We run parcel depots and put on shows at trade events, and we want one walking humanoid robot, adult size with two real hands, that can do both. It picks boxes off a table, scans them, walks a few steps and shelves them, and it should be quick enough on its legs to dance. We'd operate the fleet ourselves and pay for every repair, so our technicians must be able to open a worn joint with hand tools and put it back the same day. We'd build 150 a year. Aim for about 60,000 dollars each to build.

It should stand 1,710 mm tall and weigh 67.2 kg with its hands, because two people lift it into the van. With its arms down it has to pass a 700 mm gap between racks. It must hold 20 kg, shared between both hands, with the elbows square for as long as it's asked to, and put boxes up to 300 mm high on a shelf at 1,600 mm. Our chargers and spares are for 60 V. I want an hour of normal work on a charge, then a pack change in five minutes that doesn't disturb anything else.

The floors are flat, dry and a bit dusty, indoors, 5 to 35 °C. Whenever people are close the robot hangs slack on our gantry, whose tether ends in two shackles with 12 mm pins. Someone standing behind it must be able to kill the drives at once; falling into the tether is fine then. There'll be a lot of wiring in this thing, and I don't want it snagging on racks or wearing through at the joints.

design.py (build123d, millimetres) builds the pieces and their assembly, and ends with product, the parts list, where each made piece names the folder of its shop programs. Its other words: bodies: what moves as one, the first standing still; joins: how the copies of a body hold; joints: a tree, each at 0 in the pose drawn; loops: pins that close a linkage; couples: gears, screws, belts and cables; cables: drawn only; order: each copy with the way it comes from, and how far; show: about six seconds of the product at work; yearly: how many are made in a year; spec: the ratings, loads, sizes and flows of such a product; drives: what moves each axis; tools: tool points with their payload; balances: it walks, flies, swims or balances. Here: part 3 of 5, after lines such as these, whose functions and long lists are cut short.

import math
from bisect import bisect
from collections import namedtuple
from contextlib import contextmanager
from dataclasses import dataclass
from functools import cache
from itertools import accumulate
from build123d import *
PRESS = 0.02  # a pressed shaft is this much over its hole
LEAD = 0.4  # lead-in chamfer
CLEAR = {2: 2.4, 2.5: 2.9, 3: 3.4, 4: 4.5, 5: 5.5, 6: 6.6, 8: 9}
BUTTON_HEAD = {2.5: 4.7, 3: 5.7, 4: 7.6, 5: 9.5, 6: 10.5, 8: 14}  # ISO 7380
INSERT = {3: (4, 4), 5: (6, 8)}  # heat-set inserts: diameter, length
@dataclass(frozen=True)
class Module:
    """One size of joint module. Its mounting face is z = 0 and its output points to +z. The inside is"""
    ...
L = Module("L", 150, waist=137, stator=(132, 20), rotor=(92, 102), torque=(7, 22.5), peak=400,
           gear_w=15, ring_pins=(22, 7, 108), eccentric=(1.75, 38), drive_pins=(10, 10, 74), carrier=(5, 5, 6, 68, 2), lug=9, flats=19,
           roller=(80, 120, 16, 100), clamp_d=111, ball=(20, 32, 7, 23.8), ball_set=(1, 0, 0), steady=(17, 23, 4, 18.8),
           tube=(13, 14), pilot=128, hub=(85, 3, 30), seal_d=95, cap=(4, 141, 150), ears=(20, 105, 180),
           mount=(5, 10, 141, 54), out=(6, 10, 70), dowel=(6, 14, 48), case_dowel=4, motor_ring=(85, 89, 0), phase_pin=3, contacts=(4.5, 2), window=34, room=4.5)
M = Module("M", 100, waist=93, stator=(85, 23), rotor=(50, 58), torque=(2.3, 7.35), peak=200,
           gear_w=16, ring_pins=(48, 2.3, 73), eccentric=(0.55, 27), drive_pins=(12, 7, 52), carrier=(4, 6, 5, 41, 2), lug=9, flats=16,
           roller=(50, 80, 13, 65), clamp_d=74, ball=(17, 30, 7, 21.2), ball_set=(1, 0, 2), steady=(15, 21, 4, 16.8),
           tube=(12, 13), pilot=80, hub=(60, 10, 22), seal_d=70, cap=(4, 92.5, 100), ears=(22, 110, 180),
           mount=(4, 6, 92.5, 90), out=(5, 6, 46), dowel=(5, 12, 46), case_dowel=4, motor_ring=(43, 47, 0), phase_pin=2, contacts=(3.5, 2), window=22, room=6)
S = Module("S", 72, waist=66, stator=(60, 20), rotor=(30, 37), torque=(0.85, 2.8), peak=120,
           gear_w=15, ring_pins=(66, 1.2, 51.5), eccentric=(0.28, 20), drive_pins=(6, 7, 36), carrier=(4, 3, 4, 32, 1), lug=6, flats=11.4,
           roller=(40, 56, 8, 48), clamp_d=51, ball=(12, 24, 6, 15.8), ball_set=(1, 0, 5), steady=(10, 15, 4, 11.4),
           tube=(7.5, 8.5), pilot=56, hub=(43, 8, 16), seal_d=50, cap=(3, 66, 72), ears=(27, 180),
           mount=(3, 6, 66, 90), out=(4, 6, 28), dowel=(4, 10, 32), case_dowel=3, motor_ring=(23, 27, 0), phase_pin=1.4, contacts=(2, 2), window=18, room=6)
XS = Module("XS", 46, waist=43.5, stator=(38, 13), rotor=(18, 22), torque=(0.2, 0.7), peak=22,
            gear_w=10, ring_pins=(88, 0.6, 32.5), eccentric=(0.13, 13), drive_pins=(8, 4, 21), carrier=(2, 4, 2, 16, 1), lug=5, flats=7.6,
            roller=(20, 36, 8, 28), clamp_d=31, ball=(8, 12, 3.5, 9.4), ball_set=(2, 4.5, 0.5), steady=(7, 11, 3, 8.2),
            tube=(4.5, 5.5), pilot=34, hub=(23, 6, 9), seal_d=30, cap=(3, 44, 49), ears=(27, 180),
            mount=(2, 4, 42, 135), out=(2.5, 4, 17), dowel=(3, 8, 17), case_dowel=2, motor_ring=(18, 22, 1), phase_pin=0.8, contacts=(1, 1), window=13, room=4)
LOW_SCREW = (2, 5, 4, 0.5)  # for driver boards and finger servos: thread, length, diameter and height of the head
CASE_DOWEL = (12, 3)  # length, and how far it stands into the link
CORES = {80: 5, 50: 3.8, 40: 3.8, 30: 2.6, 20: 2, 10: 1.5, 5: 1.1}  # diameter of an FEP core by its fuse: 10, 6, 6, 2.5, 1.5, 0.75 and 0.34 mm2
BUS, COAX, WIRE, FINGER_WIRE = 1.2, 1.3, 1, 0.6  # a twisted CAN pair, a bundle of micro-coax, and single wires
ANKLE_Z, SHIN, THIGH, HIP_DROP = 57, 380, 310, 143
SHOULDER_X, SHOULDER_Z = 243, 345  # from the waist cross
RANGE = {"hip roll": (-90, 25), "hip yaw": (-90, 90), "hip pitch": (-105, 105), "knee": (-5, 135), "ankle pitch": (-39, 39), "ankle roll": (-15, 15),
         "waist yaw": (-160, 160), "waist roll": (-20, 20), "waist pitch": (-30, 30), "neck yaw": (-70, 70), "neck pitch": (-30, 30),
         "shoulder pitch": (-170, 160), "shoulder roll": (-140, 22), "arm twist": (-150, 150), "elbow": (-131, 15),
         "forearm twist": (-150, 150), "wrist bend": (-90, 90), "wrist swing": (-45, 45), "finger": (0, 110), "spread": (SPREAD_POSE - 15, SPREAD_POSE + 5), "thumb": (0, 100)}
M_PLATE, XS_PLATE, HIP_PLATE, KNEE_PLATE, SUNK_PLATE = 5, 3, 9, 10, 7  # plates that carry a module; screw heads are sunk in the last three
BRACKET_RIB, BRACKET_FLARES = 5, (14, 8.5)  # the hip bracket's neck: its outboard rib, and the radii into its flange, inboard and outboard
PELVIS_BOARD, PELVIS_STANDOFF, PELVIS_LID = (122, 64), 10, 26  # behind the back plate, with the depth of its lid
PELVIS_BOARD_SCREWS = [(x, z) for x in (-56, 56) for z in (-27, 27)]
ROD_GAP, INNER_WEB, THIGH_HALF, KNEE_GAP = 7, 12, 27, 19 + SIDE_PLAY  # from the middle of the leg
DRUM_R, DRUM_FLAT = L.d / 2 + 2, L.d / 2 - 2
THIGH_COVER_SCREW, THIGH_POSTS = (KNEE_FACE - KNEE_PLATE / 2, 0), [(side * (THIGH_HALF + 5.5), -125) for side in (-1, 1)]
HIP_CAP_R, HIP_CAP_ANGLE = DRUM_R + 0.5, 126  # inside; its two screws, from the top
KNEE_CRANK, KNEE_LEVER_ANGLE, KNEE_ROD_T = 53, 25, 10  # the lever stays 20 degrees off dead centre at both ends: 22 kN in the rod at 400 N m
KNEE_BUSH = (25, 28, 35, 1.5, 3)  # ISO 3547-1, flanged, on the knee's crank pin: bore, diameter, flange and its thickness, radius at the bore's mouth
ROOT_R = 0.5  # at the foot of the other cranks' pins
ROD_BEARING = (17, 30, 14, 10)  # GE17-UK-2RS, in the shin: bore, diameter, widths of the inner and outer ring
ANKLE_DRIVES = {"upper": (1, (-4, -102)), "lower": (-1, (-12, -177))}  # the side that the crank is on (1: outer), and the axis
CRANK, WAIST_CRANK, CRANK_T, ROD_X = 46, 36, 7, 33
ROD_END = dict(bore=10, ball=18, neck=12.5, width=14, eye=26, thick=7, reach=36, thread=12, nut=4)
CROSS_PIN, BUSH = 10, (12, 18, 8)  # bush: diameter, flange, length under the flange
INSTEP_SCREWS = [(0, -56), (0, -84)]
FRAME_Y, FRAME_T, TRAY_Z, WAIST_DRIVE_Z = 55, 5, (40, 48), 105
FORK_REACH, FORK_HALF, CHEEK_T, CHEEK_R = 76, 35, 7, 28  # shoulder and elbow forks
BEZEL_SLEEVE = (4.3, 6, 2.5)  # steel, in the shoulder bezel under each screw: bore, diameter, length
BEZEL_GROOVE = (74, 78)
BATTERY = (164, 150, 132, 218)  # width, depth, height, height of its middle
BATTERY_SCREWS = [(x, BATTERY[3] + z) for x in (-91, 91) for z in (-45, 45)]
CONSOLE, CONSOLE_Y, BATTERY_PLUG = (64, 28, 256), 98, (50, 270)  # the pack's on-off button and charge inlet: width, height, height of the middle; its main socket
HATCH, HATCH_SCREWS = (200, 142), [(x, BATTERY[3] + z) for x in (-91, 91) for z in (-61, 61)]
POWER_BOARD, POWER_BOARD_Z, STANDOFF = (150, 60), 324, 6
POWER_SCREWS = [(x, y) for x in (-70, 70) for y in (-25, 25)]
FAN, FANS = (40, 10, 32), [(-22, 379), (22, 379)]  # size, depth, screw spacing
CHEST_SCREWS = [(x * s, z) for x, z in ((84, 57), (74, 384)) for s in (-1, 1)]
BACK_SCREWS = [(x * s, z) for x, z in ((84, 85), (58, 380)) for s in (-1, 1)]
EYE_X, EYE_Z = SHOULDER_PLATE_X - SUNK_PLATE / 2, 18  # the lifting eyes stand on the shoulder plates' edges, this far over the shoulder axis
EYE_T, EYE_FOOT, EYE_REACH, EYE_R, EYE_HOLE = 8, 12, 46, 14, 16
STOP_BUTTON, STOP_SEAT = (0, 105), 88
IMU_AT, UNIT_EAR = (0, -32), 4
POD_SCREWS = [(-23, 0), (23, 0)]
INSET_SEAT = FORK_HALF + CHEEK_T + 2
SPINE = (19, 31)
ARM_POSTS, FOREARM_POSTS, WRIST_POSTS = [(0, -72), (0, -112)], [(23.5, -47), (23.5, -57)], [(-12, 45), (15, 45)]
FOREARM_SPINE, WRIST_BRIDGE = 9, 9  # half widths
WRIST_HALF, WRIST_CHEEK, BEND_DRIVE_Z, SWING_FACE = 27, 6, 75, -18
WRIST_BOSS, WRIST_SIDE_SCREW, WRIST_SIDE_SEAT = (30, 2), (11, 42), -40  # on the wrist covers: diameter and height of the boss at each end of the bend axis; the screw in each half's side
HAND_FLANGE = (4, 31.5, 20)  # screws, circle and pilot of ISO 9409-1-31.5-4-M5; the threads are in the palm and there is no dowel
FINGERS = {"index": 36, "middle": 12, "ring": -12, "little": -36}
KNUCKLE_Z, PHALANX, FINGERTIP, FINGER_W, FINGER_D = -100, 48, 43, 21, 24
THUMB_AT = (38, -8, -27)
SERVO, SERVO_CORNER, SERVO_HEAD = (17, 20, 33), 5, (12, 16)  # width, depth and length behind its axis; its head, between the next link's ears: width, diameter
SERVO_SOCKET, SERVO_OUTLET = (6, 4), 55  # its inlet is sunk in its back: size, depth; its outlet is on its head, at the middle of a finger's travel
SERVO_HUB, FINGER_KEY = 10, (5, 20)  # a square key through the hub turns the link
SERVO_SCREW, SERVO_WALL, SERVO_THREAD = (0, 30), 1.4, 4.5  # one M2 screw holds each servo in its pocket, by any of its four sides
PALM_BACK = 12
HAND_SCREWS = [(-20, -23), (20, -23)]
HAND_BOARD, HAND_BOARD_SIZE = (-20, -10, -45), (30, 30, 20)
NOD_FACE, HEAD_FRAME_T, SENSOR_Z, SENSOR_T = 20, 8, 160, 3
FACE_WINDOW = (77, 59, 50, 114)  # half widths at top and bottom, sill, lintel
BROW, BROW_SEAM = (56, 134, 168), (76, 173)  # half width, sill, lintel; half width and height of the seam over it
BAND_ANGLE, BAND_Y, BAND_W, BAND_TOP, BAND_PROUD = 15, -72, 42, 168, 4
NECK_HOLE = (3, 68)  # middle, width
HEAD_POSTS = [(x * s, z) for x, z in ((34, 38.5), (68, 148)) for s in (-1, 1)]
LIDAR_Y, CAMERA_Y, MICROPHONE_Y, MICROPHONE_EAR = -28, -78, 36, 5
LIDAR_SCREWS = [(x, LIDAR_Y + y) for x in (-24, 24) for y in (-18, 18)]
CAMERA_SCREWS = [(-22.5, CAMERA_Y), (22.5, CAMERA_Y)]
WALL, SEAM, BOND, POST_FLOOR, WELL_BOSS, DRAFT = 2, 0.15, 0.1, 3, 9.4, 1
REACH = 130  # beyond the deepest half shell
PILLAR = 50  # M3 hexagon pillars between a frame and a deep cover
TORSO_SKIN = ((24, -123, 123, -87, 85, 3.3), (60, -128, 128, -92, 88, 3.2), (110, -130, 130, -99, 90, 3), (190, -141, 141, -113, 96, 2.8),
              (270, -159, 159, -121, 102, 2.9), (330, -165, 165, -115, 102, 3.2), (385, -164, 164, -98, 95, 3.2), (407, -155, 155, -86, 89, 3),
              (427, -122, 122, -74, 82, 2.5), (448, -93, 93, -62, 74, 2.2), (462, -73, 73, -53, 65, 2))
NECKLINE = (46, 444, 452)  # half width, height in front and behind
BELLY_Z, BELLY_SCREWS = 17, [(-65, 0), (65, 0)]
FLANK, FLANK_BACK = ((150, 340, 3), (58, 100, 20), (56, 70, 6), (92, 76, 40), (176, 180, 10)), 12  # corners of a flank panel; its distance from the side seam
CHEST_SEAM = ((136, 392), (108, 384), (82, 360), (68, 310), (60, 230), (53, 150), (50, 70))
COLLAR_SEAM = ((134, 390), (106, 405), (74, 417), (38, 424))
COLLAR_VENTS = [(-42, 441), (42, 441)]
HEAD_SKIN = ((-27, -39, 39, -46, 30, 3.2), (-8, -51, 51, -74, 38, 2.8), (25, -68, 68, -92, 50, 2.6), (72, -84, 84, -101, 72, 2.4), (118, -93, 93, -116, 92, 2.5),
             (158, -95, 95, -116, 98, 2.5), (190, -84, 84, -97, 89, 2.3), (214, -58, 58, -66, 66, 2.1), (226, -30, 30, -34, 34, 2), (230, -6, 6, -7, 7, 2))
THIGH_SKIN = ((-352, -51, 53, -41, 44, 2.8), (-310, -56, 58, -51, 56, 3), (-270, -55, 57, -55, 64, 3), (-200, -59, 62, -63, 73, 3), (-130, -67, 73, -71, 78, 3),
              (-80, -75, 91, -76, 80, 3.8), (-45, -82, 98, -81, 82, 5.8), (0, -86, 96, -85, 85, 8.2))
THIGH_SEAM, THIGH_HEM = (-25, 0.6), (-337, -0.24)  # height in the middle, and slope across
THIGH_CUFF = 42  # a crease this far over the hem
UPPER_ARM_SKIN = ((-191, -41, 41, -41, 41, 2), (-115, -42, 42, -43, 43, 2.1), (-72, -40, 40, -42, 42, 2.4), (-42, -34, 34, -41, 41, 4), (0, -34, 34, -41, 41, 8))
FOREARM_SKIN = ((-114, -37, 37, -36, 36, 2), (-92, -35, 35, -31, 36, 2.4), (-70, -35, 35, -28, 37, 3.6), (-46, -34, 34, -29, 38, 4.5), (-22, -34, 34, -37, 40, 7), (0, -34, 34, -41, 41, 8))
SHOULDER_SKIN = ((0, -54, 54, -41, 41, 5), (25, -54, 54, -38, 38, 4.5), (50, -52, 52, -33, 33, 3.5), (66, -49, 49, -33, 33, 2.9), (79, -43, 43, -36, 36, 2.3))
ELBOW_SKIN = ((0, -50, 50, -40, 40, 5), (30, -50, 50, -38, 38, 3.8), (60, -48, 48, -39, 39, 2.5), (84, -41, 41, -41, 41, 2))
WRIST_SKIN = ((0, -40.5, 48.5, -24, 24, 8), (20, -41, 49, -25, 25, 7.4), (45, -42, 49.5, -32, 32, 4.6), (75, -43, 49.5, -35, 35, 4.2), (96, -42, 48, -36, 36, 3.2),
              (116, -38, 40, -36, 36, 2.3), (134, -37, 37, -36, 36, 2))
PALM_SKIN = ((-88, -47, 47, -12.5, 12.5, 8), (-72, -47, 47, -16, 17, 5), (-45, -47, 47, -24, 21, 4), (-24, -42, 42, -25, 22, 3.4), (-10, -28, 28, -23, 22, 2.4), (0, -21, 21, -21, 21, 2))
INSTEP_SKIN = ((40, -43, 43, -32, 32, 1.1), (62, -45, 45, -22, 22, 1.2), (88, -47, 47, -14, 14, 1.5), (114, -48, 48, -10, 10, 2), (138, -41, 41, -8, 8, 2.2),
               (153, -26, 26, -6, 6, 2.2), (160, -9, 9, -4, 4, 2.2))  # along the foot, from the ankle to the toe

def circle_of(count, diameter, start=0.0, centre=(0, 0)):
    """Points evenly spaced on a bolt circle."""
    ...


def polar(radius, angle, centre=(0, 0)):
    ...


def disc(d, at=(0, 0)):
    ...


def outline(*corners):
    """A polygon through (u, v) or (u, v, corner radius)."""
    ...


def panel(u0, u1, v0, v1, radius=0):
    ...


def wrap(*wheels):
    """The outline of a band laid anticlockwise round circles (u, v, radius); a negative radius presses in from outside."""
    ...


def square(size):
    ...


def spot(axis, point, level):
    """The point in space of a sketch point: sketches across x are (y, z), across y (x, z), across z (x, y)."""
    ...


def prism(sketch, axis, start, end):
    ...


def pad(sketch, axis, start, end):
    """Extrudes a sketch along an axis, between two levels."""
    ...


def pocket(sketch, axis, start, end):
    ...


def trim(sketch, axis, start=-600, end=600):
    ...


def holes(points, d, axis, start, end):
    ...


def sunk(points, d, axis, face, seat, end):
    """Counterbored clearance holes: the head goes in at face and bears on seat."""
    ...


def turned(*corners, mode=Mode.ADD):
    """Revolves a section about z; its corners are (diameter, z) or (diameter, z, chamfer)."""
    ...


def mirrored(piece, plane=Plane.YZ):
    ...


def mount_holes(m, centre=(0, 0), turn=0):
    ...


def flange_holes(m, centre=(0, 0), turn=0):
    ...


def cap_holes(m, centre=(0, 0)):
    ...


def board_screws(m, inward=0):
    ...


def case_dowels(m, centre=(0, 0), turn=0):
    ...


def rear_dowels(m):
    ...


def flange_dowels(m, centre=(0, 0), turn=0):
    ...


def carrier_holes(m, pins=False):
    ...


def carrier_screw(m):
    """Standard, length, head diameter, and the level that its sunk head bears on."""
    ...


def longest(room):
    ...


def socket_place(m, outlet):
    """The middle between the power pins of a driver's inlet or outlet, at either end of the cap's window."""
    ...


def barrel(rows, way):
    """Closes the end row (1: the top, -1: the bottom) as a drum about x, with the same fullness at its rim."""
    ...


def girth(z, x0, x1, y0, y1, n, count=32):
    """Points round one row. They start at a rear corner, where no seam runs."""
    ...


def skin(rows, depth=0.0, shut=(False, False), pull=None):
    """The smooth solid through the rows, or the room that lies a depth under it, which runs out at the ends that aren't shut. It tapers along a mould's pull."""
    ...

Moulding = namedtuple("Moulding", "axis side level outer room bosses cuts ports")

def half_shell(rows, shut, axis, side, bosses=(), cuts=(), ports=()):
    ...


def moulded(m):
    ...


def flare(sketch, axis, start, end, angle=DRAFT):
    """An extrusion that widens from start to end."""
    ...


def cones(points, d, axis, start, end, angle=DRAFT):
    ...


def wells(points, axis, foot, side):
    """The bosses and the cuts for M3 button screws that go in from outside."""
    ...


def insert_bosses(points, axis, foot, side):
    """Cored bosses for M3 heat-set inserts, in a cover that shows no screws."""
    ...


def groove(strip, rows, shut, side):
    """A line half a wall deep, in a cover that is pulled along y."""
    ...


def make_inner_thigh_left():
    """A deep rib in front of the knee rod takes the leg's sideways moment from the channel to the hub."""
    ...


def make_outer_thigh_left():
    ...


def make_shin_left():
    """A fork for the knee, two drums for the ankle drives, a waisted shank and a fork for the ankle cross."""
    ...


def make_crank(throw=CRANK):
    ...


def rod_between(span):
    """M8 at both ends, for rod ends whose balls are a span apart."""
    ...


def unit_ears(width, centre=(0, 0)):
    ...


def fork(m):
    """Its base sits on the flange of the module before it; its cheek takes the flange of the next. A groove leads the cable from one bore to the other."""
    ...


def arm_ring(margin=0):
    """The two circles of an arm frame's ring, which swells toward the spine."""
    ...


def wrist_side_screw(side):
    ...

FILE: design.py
# ================================================================ covers
SHUT_TOP, SHUT_BOTTOM, SHUT = (False, True), (True, False), (True, True)
FORWARD = ("y", -1)
THIGH_ROWS, UPPER_ARM_ROWS, FOREARM_ROWS = (barrel(rows, 1) for rows in (THIGH_SKIN, UPPER_ARM_SKIN, FOREARM_SKIN))
SHOULDER_ROWS, ELBOW_ROWS, WRIST_ROWS = (barrel(rows, -1) for rows in (SHOULDER_SKIN, ELBOW_SKIN, WRIST_SKIN))


def flank(side, margin=0):
    window = outline(*((side * x, z, r) for x, z, r in FLANK))
    return Face(window.outer_wire().offset_2d(margin)) if margin else window


def torso_half(side, bosses, cuts):
    neckline = flare(panel(-NECKLINE[0], NECKLINE[0], NECKLINE[1 + (side > 0)], 560, 22), "y", 0, side * REACH)
    return half_shell(TORSO_SKIN, SHUT_TOP, "y", side, bosses, [neckline, *cuts], [prism(disc(M.d + 4, (0, SHOULDER_Z)), "x", -166, 166)])


def seam_strip(points, side, lean):
    """A narrow band along a curve; its edges lie a step across and a step of lean up or down from it."""
    lines = [Edge.make_spline([Vector(side * (x + s), z + lean * s) for x, z in points]) for s in (-1, 1)]
    strip = Face(Wire([*lines, *(Edge.make_line(lines[0] @ t, lines[1] @ t) for t in (0, 1))]))
    return prism(strip, "y", -20, -REACH)


def chest_cover():
    """Its seams run from the collar down to the tips of the flank panels, and from one tip to the other."""
    cuts, (x, z) = cones(COLLAR_VENTS, 7, "y", -40, -REACH), CHEST_SEAM[-1]
    seams = prism(panel(-x - 1.5, x + 1.5, z - 1.2, z + 1.2), "y", -20, -REACH)
    for side in (-1, 1):
        seams += seam_strip(CHEST_SEAM, side, -1) + seam_strip(COLLAR_SEAM, side, 0.6)
        cuts.append(flare(flank(side), "y", -FLANK_BACK, -REACH))
    return torso_half(-1, insert_bosses(CHEST_SCREWS, "y", -FRAME_Y - FRAME_T, -1), [*cuts, groove(seams, TORSO_SKIN, SHUT_TOP, -1)])


@cache
def make_flank_panel_left():
    """Bonded behind the chest cover's window, so that its step makes the V crease."""
    with BuildPart() as part:
        add(skin(TORSO_SKIN, WALL + BOND, SHUT_TOP, FORWARD))
        trim(flank(1, 6), "y", 4 - FLANK_BACK, -REACH)
        add(skin(TORSO_SKIN, WALL + BOND + 1.6, SHUT_TOP, FORWARD), mode=Mode.SUBTRACT)
        holes([(0, SHOULDER_Z)], M.d + 8, "x", 0, 200)
    return part.part


def hatch_outline(margin=0):
    (w, h), middle = (size / 2 + margin for size in HATCH), BATTERY[3]
    return panel(-w, w, middle - h, middle + h, 8 + margin)


def console_outline(margin=0):
    w, h, middle = CONSOLE
    return panel(-w / 2 - margin, w / 2 + margin, middle - h / 2 - margin, middle + h / 2 + margin, 10 + margin)


def make_battery_hatch():
    """Lies flush in the back cover; the pack's button and charge inlet stand in its window"""
    foot, pull = FRAME_Y + FRAME_T, ("y", 1)
    bosses, cuts = wells(HATCH_SCREWS, "y", foot, 1)
    with BuildPart() as part:
        add(skin(TORSO_SKIN, 0.0, SHUT_TOP, pull))
        trim(hatch_outline(), "y", foot - 5, REACH)
        add(skin(TORSO_SKIN, WALL, SHUT_TOP, pull).cut(*bosses), mode=Mode.SUBTRACT)
        add(cuts, mode=Mode.SUBTRACT)
        pocket(console_outline(1), "y", foot, REACH)
    return part.part


def back_cover():
    """With the battery's opening, the stop button's seat (IEC 60947-5-1 D22), two slots that slip over the lifting eyes, and the fans' vents"""
    bosses, cuts = wells(BACK_SCREWS, "y", FRAME_Y + FRAME_T, 1)
    bosses += cones([STOP_BUTTON], 32 + 2 * WALL, "y", STOP_SEAT - POST_FLOOR, REACH)
    cuts += [*cones([STOP_BUTTON], 32, "y", STOP_SEAT, REACH), prism(disc(22.3, STOP_BUTTON), "y", STOP_SEAT - POST_FLOOR, STOP_SEAT)]
    eye = SHOULDER_Z + EYE_Z
    cuts += [flare(panel(x - 5.5, x + 5.5, eye - EYE_R - 2, eye + EYE_R + 2, 3), "y", 80, REACH) for x in (-EYE_X, EYE_X)]
    cuts.append(flare(hatch_outline(0.2), "y", 65, REACH))
    cuts += [flare(panel(x - 17, x + 17, z + k * 7 - 2, z + k * 7 + 2, 1.9), "y", 88, REACH) for x, z in FANS for k in range(-2, 3)]
    return torso_half(1, bosses, cuts)


def make_belly_pan():
    """The black floor under the covers; it is open round the waist cross and behind it, for the push rods."""
    low, (hem, *row) = BELLY_Z, TORSO_SKIN[0]
    with BuildPart() as part:
        pad(Face(Wire([Edge.make_spline(girth(0, *row), periodic=True)])), "z", low, hem - 0.5)
        pocket(panel(-112, 112, -76, 74, 64), "z", low + WALL, TRAY_Z[0])
        pocket(panel(-57, 57, -48, 200, 20), "z", low, TRAY_Z[0])
        for p in BELLY_SCREWS:
            pad(disc(11, p), "z", low + WALL, TRAY_Z[0])
        sunk(BELLY_SCREWS, 3, "z", low, TRAY_Z[0] - POST_FLOOR, TRAY_Z[0])
    return part.part


def make_shoulder_bezel():
    """The screws' heads overlap it, but bear on steel sleeves, so that no preload passes through the plastic."""
    with BuildPart() as part:
        turned((M.hub[0] + 2, M.pilot_h + 0.4), (M.pilot + 0.6, M.pilot_h + 0.4), (M.pilot + 0.6, 0), (M.d + 3, 0), (M.d + 3, 5.5, 1.5), (M.hub[0] + 2, 5.5))
        pocket((disc(BEZEL_GROOVE[1]) - disc(BEZEL_GROOVE[0])).face(), "z", 4.5, 6)
        holes(mount_holes(M)[::2], BEZEL_SLEEVE[1] + 0.2, "z", 0, 6)
        for x, y in mount_holes(M)[::2]:
            pocket(wrap((x, y, 4.3), (1.2 * x, 1.2 * y, 4.3)), "z", BEZEL_SLEEVE[2], 6)
        holes(mount_holes(M)[1::2], BUTTON_HEAD[4] + 0.6, "z", 0, 2.8)
    return part.part


def face_window(margin=0):
    top, bottom, sill, lintel = FACE_WINDOW
    corners = [(bottom + margin, sill - margin, 26 + margin), (top + margin, lintel + margin, 8 + margin)]
    return outline(*corners, *((-x, z, r) for x, z, r in corners[::-1]))


def helmet_half(side, bosses, cuts, ports=()):
    """The lidar looks to the front and the rear through a lined window."""
    lining, window = (flare(face_window(margin), "y", -side * (2 - margin / WALL), side * REACH) for margin in (WALL, 0))
    return half_shell(HEAD_SKIN, SHUT, "y", side, [lining, *bosses], [window, *cuts], ports)


def visor():
    lintel, brow = FACE_WINDOW[3], flare(panel(-BROW[0], BROW[0], *BROW[1:], 14), "y", -85, -REACH)
    left, right = (NECK_HOLE[0] + side * NECK_HOLE[1] / 2 for side in (1, -1))
    ports = [prism(outline((right, 0), (right + 3, -32, 4), (left - 3, -32, 4), (left, 0)), "z", -32, -20), prism(wrap((0, LIDAR_Y, 24), (0, 0, 26)), "z", lintel - 1, lintel + 6)]
    seam = flare(panel(-BROW_SEAM[0], BROW_SEAM[0], BROW_SEAM[1], BROW_SEAM[1] + 1), "y", -40, -REACH, 0.6)
    return helmet_half(-1, insert_bosses(HEAD_POSTS, "y", -HEAD_FRAME_T / 2 - PILLAR, -1), [brow, groove(seam, HEAD_SKIN, SHUT, -1)], ports)


def helmet_back():
    (x, width), (bosses, cuts) = NECK_HOLE, wells(HEAD_POSTS, "y", HEAD_FRAME_T / 2, 1)
    cuts += [flare(panel(k * 8 - 1.5, k * 8 + 1.5, SENSOR_Z + 2, SENSOR_Z + 14, 1.4), "y", 85, REACH) for k in range(-2, 3)]  # for the microphones
    return helmet_half(1, bosses, [*cuts, flare(panel(x - width / 2, x + width / 2, -50, -17, 4), "y", 0, REACH)])


def make_jaw_band():
    """Lies on the visor, from one temple round the chin to the other."""
    front = lambda z: BAND_Y + z * math.tan(math.radians(BAND_ANGLE))
    with BuildPart() as part:
        add(skin(HEAD_SKIN, -BAND_PROUD, SHUT, FORWARD))
        trim(outline((front(-60), -60), (front(-60) + BAND_W, -60), (-1, BAND_TOP, 5), (front(BAND_TOP), BAND_TOP, 12)), "x")
        add(skin(HEAD_SKIN, -BOND, SHUT, FORWARD), mode=Mode.SUBTRACT)
    return part.part


def camera_window():
    """Smoked polycarbonate from a polished mould, bonded behind the brow by its margin."""
    margin, level = prism(panel(-BROW[0] - 4, BROW[0] + 4, BROW[1] - 7, BROW[2] + 4, 18), "y", -REACH, -80), -80
    return Moulding("y", -1, level, skin(HEAD_SKIN, WALL + BOND, SHUT, FORWARD) & margin, skin(HEAD_SKIN, WALL + BOND + 1.5, SHUT, FORWARD), [], [], [])


def make_camera_window():
    return moulded(camera_window())


def teardrop(margin=0):
    return wrap((0, 0, 31 + margin), (62, 56, -50 + margin), (0, 56, 10 + margin), (-62, 56, -50 + margin))


def fork_cover(rows, throats):
    """One half of the cover of a shoulder or elbow fork; its ledge lies on the cheek, and the inset hides the screws."""
    ledge, gap = FORK_HALF + CHEEK_T, FORK_HALF + 0.3
    cuts = [flare(teardrop(0.3), "x", INSET_SEAT, 60), *(prism(disc(CLEAR[3], p), "x", ledge, INSET_SEAT) for p in POD_SCREWS)]
    ports = [prism(outline((0, -51), (gap, -50), (gap, throat, 8), (0, throat + 1)), "y", -side, side * 50) for side, throat in zip((-1, 1), throats)]
    return half_shell(rows, SHUT_BOTTOM, "x", 1, [flare(teardrop(WALL + 0.5), "x", ledge, 60)], cuts, ports)


def inset(rows):
    with BuildPart() as part:
        add(skin(rows, 0.0, SHUT_BOTTOM, ("x", 1)))
        trim(teardrop(), "x", INSET_SEAT, 100)
        holes(POD_SCREWS, BUTTON_HEAD[3] + 0.7, "x", INSET_SEAT, INSET_SEAT + 2)
    return part.part


def fixings(points, axis, feet, side):
    """Bosses and cuts: the back half of a pair has the screws, the front half the inserts."""
    return wells(points, axis, feet[1], 1) if side > 0 else (insert_bosses(points, axis, feet[0], -1), [])


def upper_arm_cover(side):
    bosses, cuts = fixings(ARM_POSTS, "x", (SPINE[0] - PILLAR, SPINE[1]), side)
    return half_shell(UPPER_ARM_ROWS, SHUT_TOP, "x", side, bosses, [*cuts, flare(wrap(*arm_ring(0.5)), "x", side * 15, side * 50)])


def forearm_cover(side):
    bosses, cuts = fixings(FOREARM_POSTS, "y", (-FOREARM_SPINE, FOREARM_SPINE), side)
    if side > 0:  # the two wells share one boss
        bosses = [flare(wrap(*((*p, WELL_BOSS / 2) for p in FOREARM_POSTS)), "y", FOREARM_SPINE, REACH)]
    return half_shell(FOREARM_ROWS, SHUT_TOP, "y", side, bosses, cuts, [prism(wrap(*arm_ring(0.5)), "x", -45, 45)])


def wrist_bosses(side, depth):
    """The round boss at each end of the bend axis, or the room that lies a depth under it; its face has the mould's draft."""
    (d, rise), (_, *walls) = WRIST_BOSS, WRIST_SKIN[0][:3]
    return [Solid.make_cone(d / 2 - depth / 2, d / 2 - depth / 2 + 2 * rise, 2 * rise, Plane((x + end * (rise - depth), 0, 0), z_dir=(-end, -side * math.tan(math.radians(DRAFT)), 0)))
            for end, x in zip((-1, 1), walls)]


def wrist_cover(side):
    """Two ribs in each half lie on the wrist cheek; a screw from the side passes between them."""
    bosses, cuts = fixings(WRIST_POSTS, "y", (-WRIST_BRIDGE, WRIST_BRIDGE), side)
    edge, (y, z) = WRIST_HALF + 0.5, WRIST_SIDE_SCREW
    half = [(edge, -45), (edge, 37, 14)] if side > 0 else [(edge, -45), (edge, 14, 10), (edge + 12, 23, 3), (edge + 8, 33, 5), (edge - 6, 37, 14)]  # room to swing the bent hand
    slot = outline(*half, *((-c[0], *c[1:]) for c in half[::-1]))
    cheek, under = -WRIST_HALF - WRIST_CHEEK - 8 * math.tan(math.radians(DRAFT / 2)), WRIST_SIDE_SEAT + 1.6
    rib = [(under, 2), (cheek, 2), (cheek, 3.4), (under, 3.4), (WRIST_SIDE_SEAT, 5), (-50, 5)]
    ribs = flare(outline(*((x, z + v) for x, v in rib), *((x, z - v) for x, v in rib[::-1])), "y", side * (y - 4), side * 45, DRAFT / 2)
    shell = half_shell(WRIST_ROWS, SHUT_BOTTOM, "y", side, [*bosses, ribs], [*cuts, flare(slot, "y", 0, side * 45)])
    beyond = prism(square(600), "y", shell.level, side * REACH)
    return shell._replace(outer=shell.outer.fuse(*(boss & beyond for boss in wrist_bosses(side, 0))), room=shell.room.fuse(*wrist_bosses(side, WALL)))


def wrist_side_core(side):
    """The pin of the mould's slide, which forms the side screw's hole and seat."""
    start, at = -50, wrist_side_screw(side)
    return prism(disc(BUTTON_HEAD[3] + 0.3, at), "x", 2 * start, WRIST_SIDE_SEAT).fuse(prism(disc(CLEAR[3], at), "x", start, WRIST_SIDE_SEAT + WALL))


def make_wrist_cover(side):
    with BuildPart() as part:
        add(moulded(wrist_cover(side)))
        add(wrist_side_core(side), mode=Mode.SUBTRACT)
    return part.part


def thigh_cover(side):
    """The front or back of the left thigh's cover. Its inner side leaves the hip cap free; the back is cut away for the shin's drives in a deep crouch."""
    line = lambda x, z, rate, rise=0: (x, z + rate * x + rise)
    (bosses, cuts), (top_boss, top_well) = fixings(THIGH_POSTS, "y", (1 - PILLAR, 1), side), wells([THIGH_COVER_SCREW], "y", side * DRUM_FLAT, side)
    hem = outline(line(-70, *THIGH_HEM), (-70, -365), (70, -365), line(70, *THIGH_HEM))
    edge = 1 + BRACKET_RIB - INNER_WEB
    hip = outline((edge, 95), (-100, 95), (-100, -DRUM_R - 8), (-60, -DRUM_R - 8, 20), (edge, -50, 12))
    seam = outline(line(-20, *THIGH_SEAM), line(95, *THIGH_SEAM), line(95, *THIGH_SEAM, 1.5), line(-20, *THIGH_SEAM, 1.5))  # the crease under the hip is a groove
    cuts += [*top_well, *(flare(sketch, "y", 0, side * REACH) for sketch in (hem, hip)), groove(flare(seam, "y", 0, side * REACH, 0.6), THIGH_ROWS, SHUT_TOP, side)]
    if side < 0:
        cuff = outline(line(-45, *THIGH_HEM, THIGH_CUFF), line(47, *THIGH_HEM, THIGH_CUFF), line(47, *THIGH_HEM, THIGH_CUFF + 1.5), line(-45, *THIGH_HEM, THIGH_CUFF + 1.5))
        cuts.append(groove(flare(cuff, "y", -20, -REACH, 0.6), THIGH_ROWS, SHUT_TOP, side))
    else:
        cuts.append(prism(outline((24, -365), (24, -200, 30), (124, -106), (124, -365)), "x", -100, 100))
    return half_shell(THIGH_ROWS, SHUT_TOP, "y", side, bosses + top_boss, cuts)


def hip_cap():
    """The black drum over the hip pitch module, in that module's coordinates."""
    back, wall = -L.length - 5.8, POST_FLOOR
    rim = lambda z: HIP_CAP_R + wall + (z - HIP_PLATE / 2) * math.tan(math.radians(DRAFT))
    outer, room = (Solid.revolve(Plane.XZ * outline((0, back + t), (34, back + t, 200 - t), (rim(back) - t, back + 2.4 + t, 8 - t), (rim(HIP_PLATE + t) - t, HIP_PLATE + t), (0, HIP_PLATE + t)), 360, Axis.Z)
                   for t in (0, wall))
    return Moulding("z", -1, HIP_PLATE, outer, room, [], [], [prism(outline((-55, HIP_PLATE), (-54, -0.5), (54, -0.5), (55, HIP_PLATE)), "x", 0, 90)])


def hip_cap_holes():
    """Drilled radially, as (angle, z, diameter): two for screws, and one each for the leads of knee and hip."""
    return [(side * HIP_CAP_ANGLE, HIP_PLATE / 2, CLEAR[3]) for side in (-1, 1)] + [(angle, L.lead_z + 1, 10) for angle in (-1, 7.5)]


def make_hip_cap():
    with BuildPart() as part:
        add(moulded(hip_cap()))
        for angle, z, d in hip_cap_holes():
            add(prism(disc(d, (0, z)), "x", DRUM_R - 8, DRUM_R + 5).rotate(Axis.Z, angle), mode=Mode.SUBTRACT)
    return part.part


def make_instep_cover():
    with BuildPart() as part:
        add(skin(INSTEP_SKIN).rotate(Axis.X, 90))
        trim(panel(-100, 100, -200, 0), "z", 1, 100)
        pocket(panel(-13, 13, -112, -98, 5), "z", 4, 100)
        pocket(panel(-9, 9, -48, -30, 4), "z", 0, 20)
        holes(INSTEP_SCREWS, INSERT[3][0], "z", 1, INSERT[3][1] + 3)
    return part.part


# ================================================================ hands
def servo_body(play=0.0):
    w, d = (size / 2 + play for size in SERVO[:2])
    return panel(-w, w, -d, d, SERVO_CORNER + play)


def servo_face(axis, side, beyond=0.0):
    return side * (SERVO["xy".index(axis)] / 2 + beyond)


def servo_room(frame, axis="y", side=-1):
    """Pocket for a finger servo whose axis is the frame's x, with its screw on one side."""
    head = servo_face(axis, side, SERVO_WALL)
    cuts = [prism(servo_body(BOND), "z", 0, SERVO[2]), prism(disc(CLEAR[2], SERVO_SCREW), axis, 0, head), prism(disc(LOW_SCREW[2] + 0.5, SERVO_SCREW), axis, head, side * 30)]
    add([frame * cut for cut in cuts], mode=Mode.SUBTRACT)


def screw_side(digit, side):
    """The three knuckle servos are screwed from the back of the hand, the other two from its palm."""
    return {"index": ("x", side), "thumb": ("y", -1)}.get(digit, ("y", 1))


def knuckle_bevel(z):
    """Lets the next link fold to 110 degrees."""
    return outline((-30, z), (30, z), (30, z + 24.5), (0, z + 13.5), (-30, z + 24.5))


def phalanx(length, twist=0, tip=False):
    """Its ears take the key of the servo before it, and it holds the next servo. Between the two, under its back, is the room for their ribbon's loop."""
    (half, deep), end = (FINGER_D / 2, FINGER_W / 2) if twist else (FINGER_W / 2, FINGER_D / 2), -length if tip else 13 - length
    nose = ((end, -3, 3, -2, 2, 2), (end + 3, -7, 7, -6, 5, 2.3), (end + 12, -10, 10, -9, 8, 3)) if tip else ((end, -half, half, -deep, deep, 4.5),)
    deep, slot, floor, lip = deep - 1.5 * tip, SERVO_HEAD[0] / 2 + 0.3, SERVO[2] - PHALANX + 2 * tip, -SERVO_HEAD[1] / 2
    with BuildPart() as part:
        add(skin((*nose, (-14, -half, half, -deep, deep, 4.5), (10, -half, half, -deep, deep, 6))))
        trim(wrap((0, 0, 9), (0, -14, 13), (0, -60, 13), (0, -14, 13)), "x")
        pocket(outline((-20, floor), (deep - WALL, floor), (deep - WALL, lip), (20, lip), (20, 20), (-20, 20)), "x", -slot, slot)
        pocket(square(FINGER_KEY[0] - 4 * PRESS), "x", -20, 20)
        if not tip:
            servo_room(Pos(0, 0, -length) * Rot(0, 0, twist))
            pocket(knuckle_bevel(-length), "y" if twist else "x", -20, 20)
    return part.part


def hand_servos(side):
    """Where the palm's five servos lie: the index spread, three knuckles and the thumb's swing."""
    seats = {name: Pos(side * x, 0, KNUCKLE_Z) for name, x in FINGERS.items()}
    seats["index"] = Plane((side * FINGERS["index"], 0, KNUCKLE_Z + PHALANX), x_dir=(0, -side, 0), z_dir=(-side, 0, 0)).location
    seats["thumb"] = Plane((side * THUMB_AT[0], *THUMB_AT[1:]), x_dir=(0, 0, side), z_dir=(-side, 0, 0)).location
    return seats


def hand_back_outline(margin=0):
    edge = outline((-41, -76, 10), (18, -76, 4), (18, -38, 5), (38, -38, 3), (38, -16, 14), (-38, -16, 14))
    return Face(edge.outer_wire().offset_2d(margin)) if margin else edge


@cache
def make_palm_left():
    """The controller's bay and the galleries to the servos' sockets are open under the hand back."""
    (x, floor, z), (w, h, _), spread, half = HAND_BOARD, HAND_BOARD_SIZE, KNUCKLE_Z + PHALANX, SERVO_SOCKET[0] / 2
    row, across = KNUCKLE_Z + SERVO[2], FINGERS["index"] - SERVO[2]
    with BuildPart() as part:
        add(skin(PALM_SKIN))
        pad(disc(HAND_FLANGE[2] - 0.3), "z", 0, 2)
        pocket(panel(FINGERS["index"] - 14, 80, -120, spread + 10, 4), "y", -40, 40)
        pocket(panel(THUMB_AT[0] - 15, 80, -60, THUMB_AT[1] + 12, 4), "z", THUMB_AT[2] - FINGER_D / 2 - 0.5, THUMB_AT[2] + FINGER_D / 2 + 0.5)
        pocket(hand_back_outline(0.3), "y", PALM_BACK, 40)
        pocket(panel(x - w / 2 - 1, x + w / 2 + 1, z - h / 2 - 1, z + h / 2 + 1, 3), "y", floor, PALM_BACK)
        pocket(outline((FINGERS["little"] - half, row), (FINGERS["middle"] + half, row), (FINGERS["middle"] + half, row + 3.5), (across, row + 3.5), (across, -18), (-14, -18),
                       (-14, z - h / 2), (FINGERS["little"] - half, z - h / 2)), "y", -half, PALM_BACK)
        pocket(panel(-14, THUMB_AT[0] - SERVO[2], THUMB_AT[2] - half, THUMB_AT[2] + half), "y", THUMB_AT[1] - half, PALM_BACK)
        pocket(knuckle_bevel(KNUCKLE_Z), "x", -60, 60)
        for digit, frame in hand_servos(1).items():
            servo_room(frame, *screw_side(digit, 1))
        holes([(0, 0)], 9, "z", 2, -22)
        holes(circle_of(HAND_FLANGE[0], HAND_FLANGE[1], 45), INSERT[5][0], "z", 0, -INSERT[5][1] - 3)
        holes(HAND_SCREWS, INSERT[3][0], "y", PALM_BACK, PALM_BACK - INSERT[3][1] - 2)
    return part.part


@cache
def make_hand_back_left():
    with BuildPart() as part:
        add(skin(PALM_SKIN))
        trim(hand_back_outline(), "y", PALM_BACK, 40)
        holes(HAND_SCREWS, CLEAR[3], "y", 0, 40)
        holes(HAND_SCREWS, BUTTON_HEAD[3] + 0.9, "y", PALM_BACK + POST_FLOOR, 40)
    return part.part


# ================================================================ sizes, halves and mirror images of the pieces above
def make_shoulder_fork():
    return fork(M)

def make_elbow_fork():
    return fork(S)


def shoulder_cover():
    return fork_cover(SHOULDER_ROWS, (61, 61))


def elbow_cover():
    return fork_cover(ELBOW_ROWS, (74, 28))


def make_chest_cover():
    return moulded(chest_cover())


def make_back_cover():
    return moulded(back_cover())


def make_visor():
    return moulded(visor())


def make_helmet_back():
    return moulded(helmet_back())


def make_shoulder_cover():
    return moulded(shoulder_cover())


@cache
def make_elbow_cover_left():
    return moulded(elbow_cover())


def make_elbow_cover_right():
    return mirrored(make_elbow_cover_left(), Plane.XZ)


def make_shoulder_inset():
    return inset(SHOULDER_ROWS)


def make_elbow_inset():
    return inset(ELBOW_ROWS)


def make_ankle_rod_upper():
    return rod_between(math.hypot(ANKLE_DRIVES["upper"][1][0], SHIN + ANKLE_DRIVES["upper"][1][1]))


def make_ankle_rod_lower():
    return rod_between(math.hypot(ANKLE_DRIVES["lower"][1][0], SHIN + ANKLE_DRIVES["lower"][1][1]))


def make_waist_crank():
    return make_crank(WAIST_CRANK)


def make_waist_rod():
    return rod_between(WAIST_DRIVE_Z)


def make_finger_link():
    return phalanx(PHALANX)


def make_finger_base_link():
    return phalanx(PHALANX, twist=90)


def make_fingertip():
    return phalanx(FINGERTIP, tip=True)


def make_upper_arm_cover_front():
    return moulded(upper_arm_cover(-1))


def make_upper_arm_cover_back():
    return moulded(upper_arm_cover(1))


def make_forearm_cover_front():
    return moulded(forearm_cover(-1))


def make_forearm_cover_back():
    return moulded(forearm_cover(1))


def make_wrist_cover_front():
    return make_wrist_cover(-1)


def make_wrist_cover_back():
    return make_wrist_cover(1)


@cache
def make_thigh_front_left():
    return moulded(thigh_cover(-1))


@cache
def make_thigh_back_left():
    return moulded(thigh_cover(1))


def make_inner_thigh_right():
    return mirrored(make_inner_thigh_left())


def make_outer_thigh_right():
    return mirrored(make_outer_thigh_left())


def make_shin_right():
    return mirrored(make_shin_left())


def make_thigh_front_right():
    return mirrored(make_thigh_front_left())


def make_thigh_back_right():
    return mirrored(make_thigh_back_left())


def make_flank_panel_right():
    return mirrored(make_flank_panel_left())


def make_palm_right():
    return mirrored(make_palm_left())


def make_hand_back_right():
    return mirrored(make_hand_back_left())


# ================================================================ bought parts, modelled to their outside sizes
def make_bush():
    with BuildPart() as part:
        turned((CROSS_PIN + 0.06, -1), (BUSH[1], -1), (BUSH[1], 0), (BUSH[0] + 2 * PRESS, 0), (BUSH[0] + 2 * PRESS, BUSH[2], LEAD), (CROSS_PIN + 0.06, BUSH[2]))
    return part.part


def make_knee_bush():
    """About the middle of the rod; the bend from its bore into its flange clears the crank pin's fillet."""
    (bore, d, flange, thick, bend), half = KNEE_BUSH, KNEE_ROD_T / 2
    with BuildPart() as part:
        revolve(Plane.XZ * outline((bore / 2, -half), (d / 2 + PRESS, -half, LEAD), (d / 2 + PRESS, half), (flange / 2, half), (flange / 2, half + thick), (bore / 2, half + thick, bend)), Axis.Z)
    return part.part


def make_dowel(d, length):
    with BuildPart() as part:
        turned((0, 0), (d, 0, d / 10), (d, length, d / 10), (0, length))
    return part.part


def make_rod_end():
    """The eye, about the ball's centre; its shank points to +z."""
    e = ROD_END
    with BuildPart() as part:
        turned((0, 11), (8, 11), (12.5, 18), (12.5, e["reach"]), (8, e["reach"]), (8, e["reach"] - e["thread"] - 4), (0, e["reach"] - e["thread"] - 4))
        pad(disc(e["eye"]), "x", -e["thick"] / 2, e["thick"] / 2)
        Sphere(e["ball"] / 2 + 0.03, rotation=(0, 90, 0), mode=Mode.SUBTRACT)
    return part.part


def bore_with_chamfers(bore, width):
    """Both mouths clear the fillet of a crank pin."""
    mouth, half = bore + 2 * ROOT_R, width / 2
    turned((0, -half), (mouth, -half), (bore, ROOT_R - half), (bore, half - ROOT_R), (mouth, half), (0, half), mode=Mode.SUBTRACT)


def make_rod_end_ball():
    e = ROD_END
    with BuildPart() as part:
        Sphere(e["ball"] / 2)
        pad(disc(e["neck"]), "z", -e["width"] / 2, e["width"] / 2)
        trim(disc(2 * e["ball"]), "z", -e["width"] / 2, e["width"] / 2)
        bore_with_chamfers(e["bore"], e["width"])
    return part.part


def make_nut(height):
    with BuildPart() as part:
        pad(outline(*circle_of(6, 13 / math.cos(math.pi / 6))), "z", 0, height)
        holes([(0, 0)], 8, "z", 0, 10)
    return part.part


def make_pillar():
    with BuildPart() as part:
        pad(outline(*circle_of(6, 5.5 / math.cos(math.pi / 6))), "z", 0, PILLAR)
        pad(disc(3), "z", -INSERT[3][1], 0)
        holes([(0, 0)], 3, "z", PILLAR - 8, PILLAR)
    return part.part


def make_finger_servo():
    """Motor, first gears and driver lie in its body, the last gears and the encoder in its head: 9 cm3 with the hub."""
    (w, d), length = SERVO_HEAD, SERVO[2]
    with BuildPart() as part:
        pad(servo_body(), "z", d / 2, length)
        pocket(knuckle_bevel(0), "x", -SERVO[0], SERVO[0])
        pad(outline((-d / 2, length), (-d / 2, -d / 2, d / 2), (d / 2, -d / 2, d / 2), (d / 2, length)), "x", -w / 2, w / 2)
        holes([(0, 0)], SERVO_HUB + 0.1, "x", -w, w)
        pocket(square(SERVO_SOCKET[0]), "z", length - SERVO_SOCKET[1], length)
        for axis in "xy":
            for side in (-1, 1):
                holes([SERVO_SCREW], 2, axis, servo_face(axis, side), servo_face(axis, side, -SERVO_THREAD))
    return part.part


def make_finger_servo_hub():
    with BuildPart() as part:
        pad(disc(SERVO_HUB), "x", -SERVO_HEAD[0] / 2 - 0.2, SERVO_HEAD[0] / 2 + 0.2)
        pocket(square(FINGER_KEY[0] - PRESS), "x", -SERVO[0], SERVO[0])
    return part.part


def make_finger_key():
    size, length = FINGER_KEY
    with BuildPart() as part:
        pad(square(size), "x", -length / 2, length / 2)
    return part.part


def make_hand_controller():
    w, h, depth = HAND_BOARD_SIZE
    with BuildPart() as part:
        pad(panel(-w / 2, w / 2, -h / 2, h / 2, 2), "y", 0, depth)
    return part.part


def make_rod_bearing_ring(outer):
    bore, d, *widths = ROD_BEARING
    with BuildPart() as part:
        Cylinder((d if outer else 19) / 2, widths[outer])
        bore_with_chamfers(19.1 if outer else bore, widths[outer])
    return part.part


def make_battery():
    width, depth, height, middle = BATTERY
    with BuildPart() as part:
        pad(panel(-width / 2, width / 2, middle - height / 2, middle + height / 2, 7), "y", -depth / 2, depth / 2)
        pad(panel(-width / 2 - 15, width / 2 + 15, middle - 54, middle + 54, 6), "y", FRAME_Y + FRAME_T, FRAME_Y + FRAME_T + 3)
        holes(BATTERY_SCREWS, CLEAR[4], "y", 0, depth)
        pocket(panel(-40, 40, middle - 12, middle + 12, 8), "y", depth / 2 - 12, depth)
        pad(console_outline(), "y", depth / 2, CONSOLE_Y)
        pad(disc(16, (-16, CONSOLE[2])), "y", CONSOLE_Y, CONSOLE_Y + 2)  # on-off button
        holes([(16, CONSOLE[2])], 16, "y", CONSOLE_Y - 10, CONSOLE_Y)  # charge inlet
        pad(panel(BATTERY_PLUG[0] - 12, BATTERY_PLUG[0] + 12, BATTERY_PLUG[1] - 24, BATTERY_PLUG[1], 2), "y", depth / 2, depth / 2 + 12)  # main socket, facing up
    return part.part


def make_unit(width, height, depth, fins=0, ear=UNIT_EAR):
    """A cased unit with an ear at each side."""
    with BuildPart() as part:
        pad(panel(-width / 2, width / 2, -height / 2, height / 2, 3), "z", 0, depth)
        pad(panel(-width / 2 - 9, width / 2 + 9, -5, 5, 3), "z", 0, ear)
        holes(unit_ears(width), CLEAR[3], "z", 0, ear)
        for k in range(fins):
            x = (k - (fins - 1) / 2) * 8
            pocket(panel(x - 2.5, x + 2.5, -height, height), "z", 0.7 * depth, depth)
    return part.part


def make_fan():
    size, depth, _ = FAN
    with BuildPart() as part:
        pad(panel(-size / 2, size / 2, -size / 2, size / 2, 3), "z", 0, depth)
        holes(circle_of(6, 26), 11, "z", 0, depth)
        holes(circle_of(4, FAN[2] * math.sqrt(2), 45), CLEAR[3], "z", 0, depth)
    return part.part


def bare_board(size, fixings):
    with BuildPart() as part:
        pad(panel(-size[0] / 2, size[0] / 2, -size[1] / 2, size[1] / 2), "z", 0, Module.board_t)
        holes(fixings, 3.2, "z", 0, Module.board_t)
    return part.part


def make_power_board():
    return bare_board(POWER_BOARD, POWER_SCREWS)


def make_pelvis_board():
    return bare_board(PELVIS_BOARD, PELVIS_BOARD_SCREWS)


def make_stop_button():
    with BuildPart() as part:
        turned((0, -24), (22, -24), (22, 0), (29, 0), (29, 5), (18, 5), (18, 9), (32, 9), (32, 17, 3), (0, 17))
    return part.part


def make_lidar():
    """Hangs upside down from z = 0."""
    with BuildPart() as part:
        pad(panel(-32.5, 32.5, LIDAR_Y - 32.5, LIDAR_Y + 32.5, 8), "z", -39, 0)
        with Locations((0, LIDAR_Y, -38)):
            Sphere(22)
        holes(LIDAR_SCREWS, 3, "z", -7, 0)
    return part.part


def make_stereo_camera():
    with BuildPart() as part:
        pad(panel(-45, 45, -25, 0, 10), "y", CAMERA_Y - 12.5, CAMERA_Y + 12.5)
        holes([(x, -12.5) for x in (-25, 0, 25)], 11, "y", CAMERA_Y - 12.5, CAMERA_Y - 11)
        holes(CAMERA_SCREWS, 3, "z", -7, 0)
    return part.part


# ================================================================ putting it together
X, Y, Z, FORE, DOWN = (1, 0, 0), (0, 1, 0), (0, 0, 1), (0, -1, 0), (0, 0, -1)
SIDES = (("left", 1), ("right", -1))
SCREW_KINDS = {"ISO4762": "Cap", "ISO7380": "Button"}  # cap screws are of class 12.9 and button screws of 10.9; all go in with medium thread-locker
PLACES, BODIES, SCREWS, DOWELS, FITTED = {}, {"pelvis": []}, {}, {}, {}
Fitted = namedtuple("Fitted", "size frame case out_frame output motor")
Stop = namedtuple("Stop", "body at heading across", defaults=(None,))
JOINS, JOINTS, COUPLES, LOOPS, DRIVES, CABLES, TOOLS, ORDER = ([] for _ in range(8))
BENCH = [[]]  # the steps of the whole robot, and of each group that is being built aside


def point(frame, local=(0, 0, 0)):
    return [round(v, 4) for v in (frame * Pos(*local)).position]


def way(frame, local):
    return [round(v, 7) for v in (frame * Pos(*local)).position - frame.position]


def along(axis, sign=1):
    return spot(axis, (0, 0), sign)


def facing(axis, sign, level, at=(0, 0), turn=0):
    """A place on a sketch plane, with its z along the axis and its x turned from the sketch's first direction."""
    return Plane(spot(axis, at, level), x_dir=spot(axis, polar(1, turn), 0), z_dir=along(axis, sign)).location


def place(piece, frame, body):
    PLACES.setdefault(piece, []).append(frame)
    name = f"{piece}-{len(PLACES[piece])}"
    BODIES.setdefault(body, []).append(name)
    return name


def step(copies, frame=None, source=Z, travel=80):
    """One step of the order; source is the way that the copies come from, in the frame."""
    BENCH[-1].append({"put": list(copies)} | ({"from": way(frame, source), "travel": travel} if BENCH[-1] else {}))


def put(piece, frame, body, source=Z, travel=80, **joins):
    """Places one copy, as a step of its own, and joins it: put(..., press=housing)."""
    name = place(piece, frame, body)
    step([name], frame, source, travel)
    JOINS.extend([name, other, how] for how, other in joins.items())
    return name


@contextmanager
def aside(name):
    BENCH.append([])
    yield "@" + name
    ORDER.append({"group": name, "steps": BENCH.pop()})


def screws(frame, body, d, length, axis, sign, level, points, standard="ISO4762", sunk_by=0):
    """Screws whose heads bear at that level and look along sign."""
    piece = f"{SCREW_KINDS[standard]} screw M{d}x{length}"
    SCREWS[piece] = (standard, d, length)
    step([place(piece, frame * facing(axis, sign, level, p), body) for p in points], frame, along(axis, sign), length + 8 + sunk_by)


def bearing(kind, frame, inner_body, outer_body, source=Z, travel=80):
    rings = place(f"{kind} inner ring", frame, inner_body), place(f"{kind} outer ring", frame, outer_body)
    step(rings, frame, source, travel)
    return rings


def pressed(*pairs):
    JOINS.extend([a, b, "press"] for a, b in pairs)


def hinge(name, on, moves, frame, axis, limits=None, angle=0):
    """Adds the joint, with its limits counted from the straight pose, and gives the frame of the link that it moves."""
    JOINTS.append({"name": name, "type": "hinge", "on": on, "moves": moves, "at": point(frame), "axis": way(frame, axis)}
                  | ({"range": [round(v - angle, 2) for v in sorted(limits)]} if limits else {}))
    return frame * Rot(*(angle * v for v in axis))


def dowels(owner, frame, body, d, length, sign, tip, points):
    """Pressed into their owner along z, until their tips stand at that level."""
    DOWELS[piece := f"Dowel {d}x{length}"] = (d, length)
    names = [place(piece, frame * facing("z", sign, tip - sign * length, p), body) for p in points]
    step(names, frame, along("z", sign), length + 5)
    pressed(*((name, owner) for name in names))


def module(m, joint, frame, case, out_frame, output, cap=None, by_rear=False):
    """Builds a joint module aside and sets it in from behind, or from the front if it is mounted by its rear; the cap screws of such a one come with the link."""
    n, rotor, back, row = m.name, f"{joint} rotor", (0, 0, -1), [k * m.ball[2] for k in range(m.ball_set[0])]
    with aside(f"{joint} rotor set") as rotor_set:
        wall = put(f"Bulkhead {n}", frame, case)
        rear = [bearing(f"Rotor bearing {n}", frame * Pos(0, 0, m.collar_z + z), rotor, case) for z in row]
        shaft = put(f"Rotor shaft {n}", frame, rotor, back)
        steady = bearing(f"Tube bearing {n}", frame * Pos(0, 0, m.steady_z), output, rotor, back)
        cams = put(f"Eccentric {n}", frame, rotor, press=shaft)
        magnets = put(f"Rotor {n}", frame * Pos(0, 0, m.stator_z + 0.5), rotor, back, glue=shaft)
        put(f"Motor encoder ring {n}", frame * Pos(0, 0, m.ring_z), rotor, back, glue=shaft)
    with aside(f"{joint} output set") as output_set:
        flange = put(f"Output flange {n}", out_frame, output)
        dowels(flange, out_frame, output, *m.dowel[:2], 1, m.hub[1] + m.dowel[1] / 2, flange_dowels(m))
        roller = bearing(f"Output bearing {n}", frame * Pos(0, 0, m.roller_z), output, case, back)
        front = [bearing(f"Rotor bearing {n}", frame * Pos(0, 0, m.nose_z - m.ball[2] - z), rotor, output, back) for z in row]
        put(f"Pin carrier {n}", out_frame, output, back, press=flange)
        standard, length, _, level = carrier_screw(m)
        screws(out_frame, output, m.carrier[0], length, "z", -1, level, carrier_holes(m), standard, 10)
    with aside(f"{joint} module") as group:
        shell = put(f"Housing {n}", frame, case)
        winding = put(f"Stator {n}", frame, case, back, glue=shell)
        step([rotor_set], frame)
        put(f"Pin ring {n}", frame, case)
        discs = put(f"Cycloid discs {n}", out_frame, output)
        step([output_set], frame)
        cover = put(f"Bearing cover {n}", frame, case, press=roller[1])
        put(f"Seal {n}", frame * Pos(0, 0, -1), case, press=cover)
        tube = put(f"Cable tube {n}", frame, output, back, glue=flange)
        JOINS.append([steady[0], tube, "glue"])
        put(f"Output encoder ring {n}", frame * Pos(0, 0, m.ring_z), output, back, glue=tube)
        put(f"Driver board {n}", frame * Pos(0, 0, m.board_z) * Rot(180, 0, 0), case, solder=winding)  # its terminals are soldered once it is screwed down
        step([place("Low head screw M2x5", frame * facing("z", -1, m.board_z - m.board_t, p), case) for p in board_screws(m)], frame, back, 12)
        if m is L:
            with aside(f"{joint} cap") as lined:
                lid = put(f"Rear cap {n}", frame, case)
                put("Gap pad", frame * Pos(0, 0, m.cap_t - m.length), case, glue=lid)
            step([lined], frame, back)
        else:
            put(cap or f"Rear cap {n}", frame, case, back)
        if by_rear:
            dowels(shell, frame, case, m.case_dowel, CASE_DOWEL[0], -1, m.brim_z - CASE_DOWEL[1], rear_dowels(m))
        else:
            dowels(shell, frame, case, m.case_dowel, CASE_DOWEL[0], 1, CASE_DOWEL[1], case_dowels(m))
            screws(frame, case, m.cap[0], longest(m.rear_z - m.brim_z + 2 * m.cap[0]), "z", -1, m.brim_z, cap_holes(m), "ISO7380" if m is L else "ISO4762")
        if by_rear and m is not M:  # at the shoulders the bearing cover's screws come with the bezel
            screws(frame, case, m.mount[0], longest(m.cover_t + 2 * m.mount[0] + 1), "z", 1, 0, mount_holes(m))
    pressed((wall, shell), (roller[0], flange), (roller[1], shell), (steady[1], shaft))
    pressed(*((inner, shaft) for inner, _ in rear + front), *((outer, wall) for _, outer in rear), *((outer, flange) for _, outer in front))
    driven = next(j for j in JOINTS if j["name"] == joint)
    sense = round(Vector(*driven["axis"]).dot(Vector(*way(frame, Z)))) * (1 if driven["on"] == case else -1)
    hinge(rotor, case, rotor, frame * Pos(0, 0, m.collar_z + m.ball[2] / 2), Z)
    COUPLES.append({"follows": rotor, "drive": joint, "ratio": -sense * m.ratio, "between": [cams, discs], "unit": True})
    FITTED[joint] = Fitted(m, frame, case, out_frame, output, [winding, magnets])
    step([group], frame, Z if by_rear else back, 120)


def drive(joint, speed, by=None, gain=1.0, **more):
    """A peak given here is this joint's own current limit."""
    m, motor = FITTED[by or joint].size, FITTED[by or joint].motor
    DRIVES.append({"joint": joint, "by": motor, "rated": math.floor(m.rated * gain), "peak": math.floor(m.peak * gain), "speed": speed, "brake": False} | more)


def bolt_module(joint, grip):
    """Screws through that much of the link, and through the bearing cover, into a module's housing."""
    m, frame, case = FITTED[joint][:3]
    d = m.mount[0]
    screws(frame, case, d, longest(grip + m.cover_t + 2 * d + 1), "z", 1, grip, mount_holes(m))


def bolt_module_by_rear(joint):
    m, frame, case = FITTED[joint][:3]
    head = m.brim_z - SUNK_PLATE
    screws(frame, case, m.cap[0], longest(m.rear_z - head + 2 * m.cap[0] + 1.1), "z", -1, head, cap_holes(m))


def bolt_flange(joint, grip, standard="ISO4762"):
    """Screws through that much of the link into a module's output flange."""
    m, _, _, frame, output, _ = FITTED[joint]
    d = m.out[0]
    screws(frame, output, d, longest(grip + d + 3), "z", 1, m.hub[1] + grip, flange_holes(m), standard)


def flange_grommet(joint, link, piece="Grommet"):
    """In the cable hole of the link on a module's output flange."""
    m, _, _, frame, output, _ = FITTED[joint]
    put("Small grommet" if m is XS else piece, frame * Pos(0, 0, m.hub[1] + m.pilot_h + 0.5), output, travel=9, glue=link)


def close_cap(joint, stopper=True, middle=None):
    """On a module that no cover hides: a boot over its sockets, a plug or a grommet in its middle, and a stopper in the outlet's notch if no lead goes onward."""
    m, frame, case = FITTED[joint][:3]
    cap = f"Rear cap {m.name}-{len(PLACES[f'Rear cap {m.name}'])}"
    boot = put(f"Window boot {m.name}", frame, case, DOWN, 12, glue=cap)
    put(middle or f"Blanking plug {m.name}", frame * facing("z", -1, -m.length), case, travel=8, press=cap)
    if stopper:
        put("Outlet stopper", frame * facing("x", 1, m.crown_d / 2 - 2, (socket_place(m, True)[1], m.lead_z)), case, travel=8, glue=boot)


def cover_screws(frame, body, length, axis, sign, foot, points, sunk_by=0):
    screws(frame, body, 3, length, axis, sign, foot + sign * POST_FLOOR, points, "ISO7380", sunk_by)


def inserts(owner, frame, body, axis, sign, level, points, d=3):
    names = [place(f"Insert M{d}", frame * facing(axis, sign, level, p), body) for p in points]
    step(names, frame, along(axis, sign), 15)
    pressed(*((name, owner) for name in names))  # knurled, and melted in with a hot tip


def pillars(owner, frame, body, axis, level, points):
    """Inserts in a deep front cover, and the pillars that reach from them back to a level."""
    inserts(owner, frame, body, axis, 1, level - PILLAR, points)
    step([place("Pillar", frame * facing(axis, 1, level - PILLAR, p), body) for p in points], frame, along(axis), 100)


def cover_pair(name, frame, body, axis, feet, points, deep=False, side="", dip=0):
    """Screws from behind draw a front cover and a back cover onto the frame between them; the front one may come from below, by dip."""
    with aside(f"{body} front cover") as front:
        cover = put(f"{name} front{side}", frame, body)
        if deep:
            pillars(cover, frame, body, axis, feet[0], points)
        else:
            inserts(cover, frame, body, axis, 1, feet[0], points)
    BENCH[-1].append({"put": [front], "path": [way(frame, along(axis, -65)), way(frame, Vector(along(axis, -100)) - Vector(0, 0, dip))]})
    put(f"{name} back{side}", frame, body, along(axis), 100)
    cover_screws(frame, body, longest(POST_FLOOR + feet[1] - feet[0] + 5), axis, 1, feet[1], points, 60)


def limits(name, side=1):
    return [side * v for v in RANGE[name]]


# ---------------------------------------------------------------- cables
def via(body, frame, *stops):
    """Points of a cable on one link, each with its direction and, where a lead must lie flat, the way across its cores."""
    return [Stop(body, Vector(point(frame, at)), *(Vector(way(frame, Vector(*v).normalized())) for v in ways)) for at, *ways in stops]


def backward(stops):
    return [stop._replace(heading=-stop.heading) for stop in stops[::-1]]


def from_plug(joint, outlet=False, rearward=False, reach=None):
    """From a driver's inlet or outlet, out through the cap's window."""
    m, frame, case = FITTED[joint][:3]
    x, y = socket_place(m, outlet)
    if rearward:
        return via(case, frame, ((x, y, m.rear_z), DOWN, Y), ((x, y, m.brim_z - SUNK_PLATE), DOWN, Y))
    return via(case, frame, ((x, y, m.lead_z), X, Y), ((reach or m.d / 2, y, m.lead_z), X, Y))


def to_plug(joint, rearward=False, reach=None):
    return backward(from_plug(joint, False, rearward, reach))


def in_bore(joint, start, x=0):
    m, frame, case, out_frame, output, _ = FITTED[joint]
    return via(case, frame, ((x, 0, start), Z)) + via(output, out_frame, ((0, 0, m.hub[1] - 2), Z))


def past_driver(joint):
    """In at the middle of a rear cap, and straight through to the output flange."""
    return in_bore(joint, -FITTED[joint].size.length)


def through_bore(joint, fuse, outlet=True, start=None):
    """From a driver's socket, or from another start in the window, under the cap to the middle and through the cable tube to the output flange."""
    (m, frame, case), core = FITTED[joint][:3], CORES[fuse]
    roof, inward, beyond = m.cap_t - m.length + bus_in_nook(core)[3] + BUS / 2, (-1, 0, 0), min(0, 2 - core)  # thick cores swing wide of the board's edge
    return via(case, frame, ((*(start or socket_place(m, outlet)), roof), inward, Y), ((3 * core + beyond, 0, roof), inward, Y)) + in_bore(joint, roof + 3 * core, beyond)
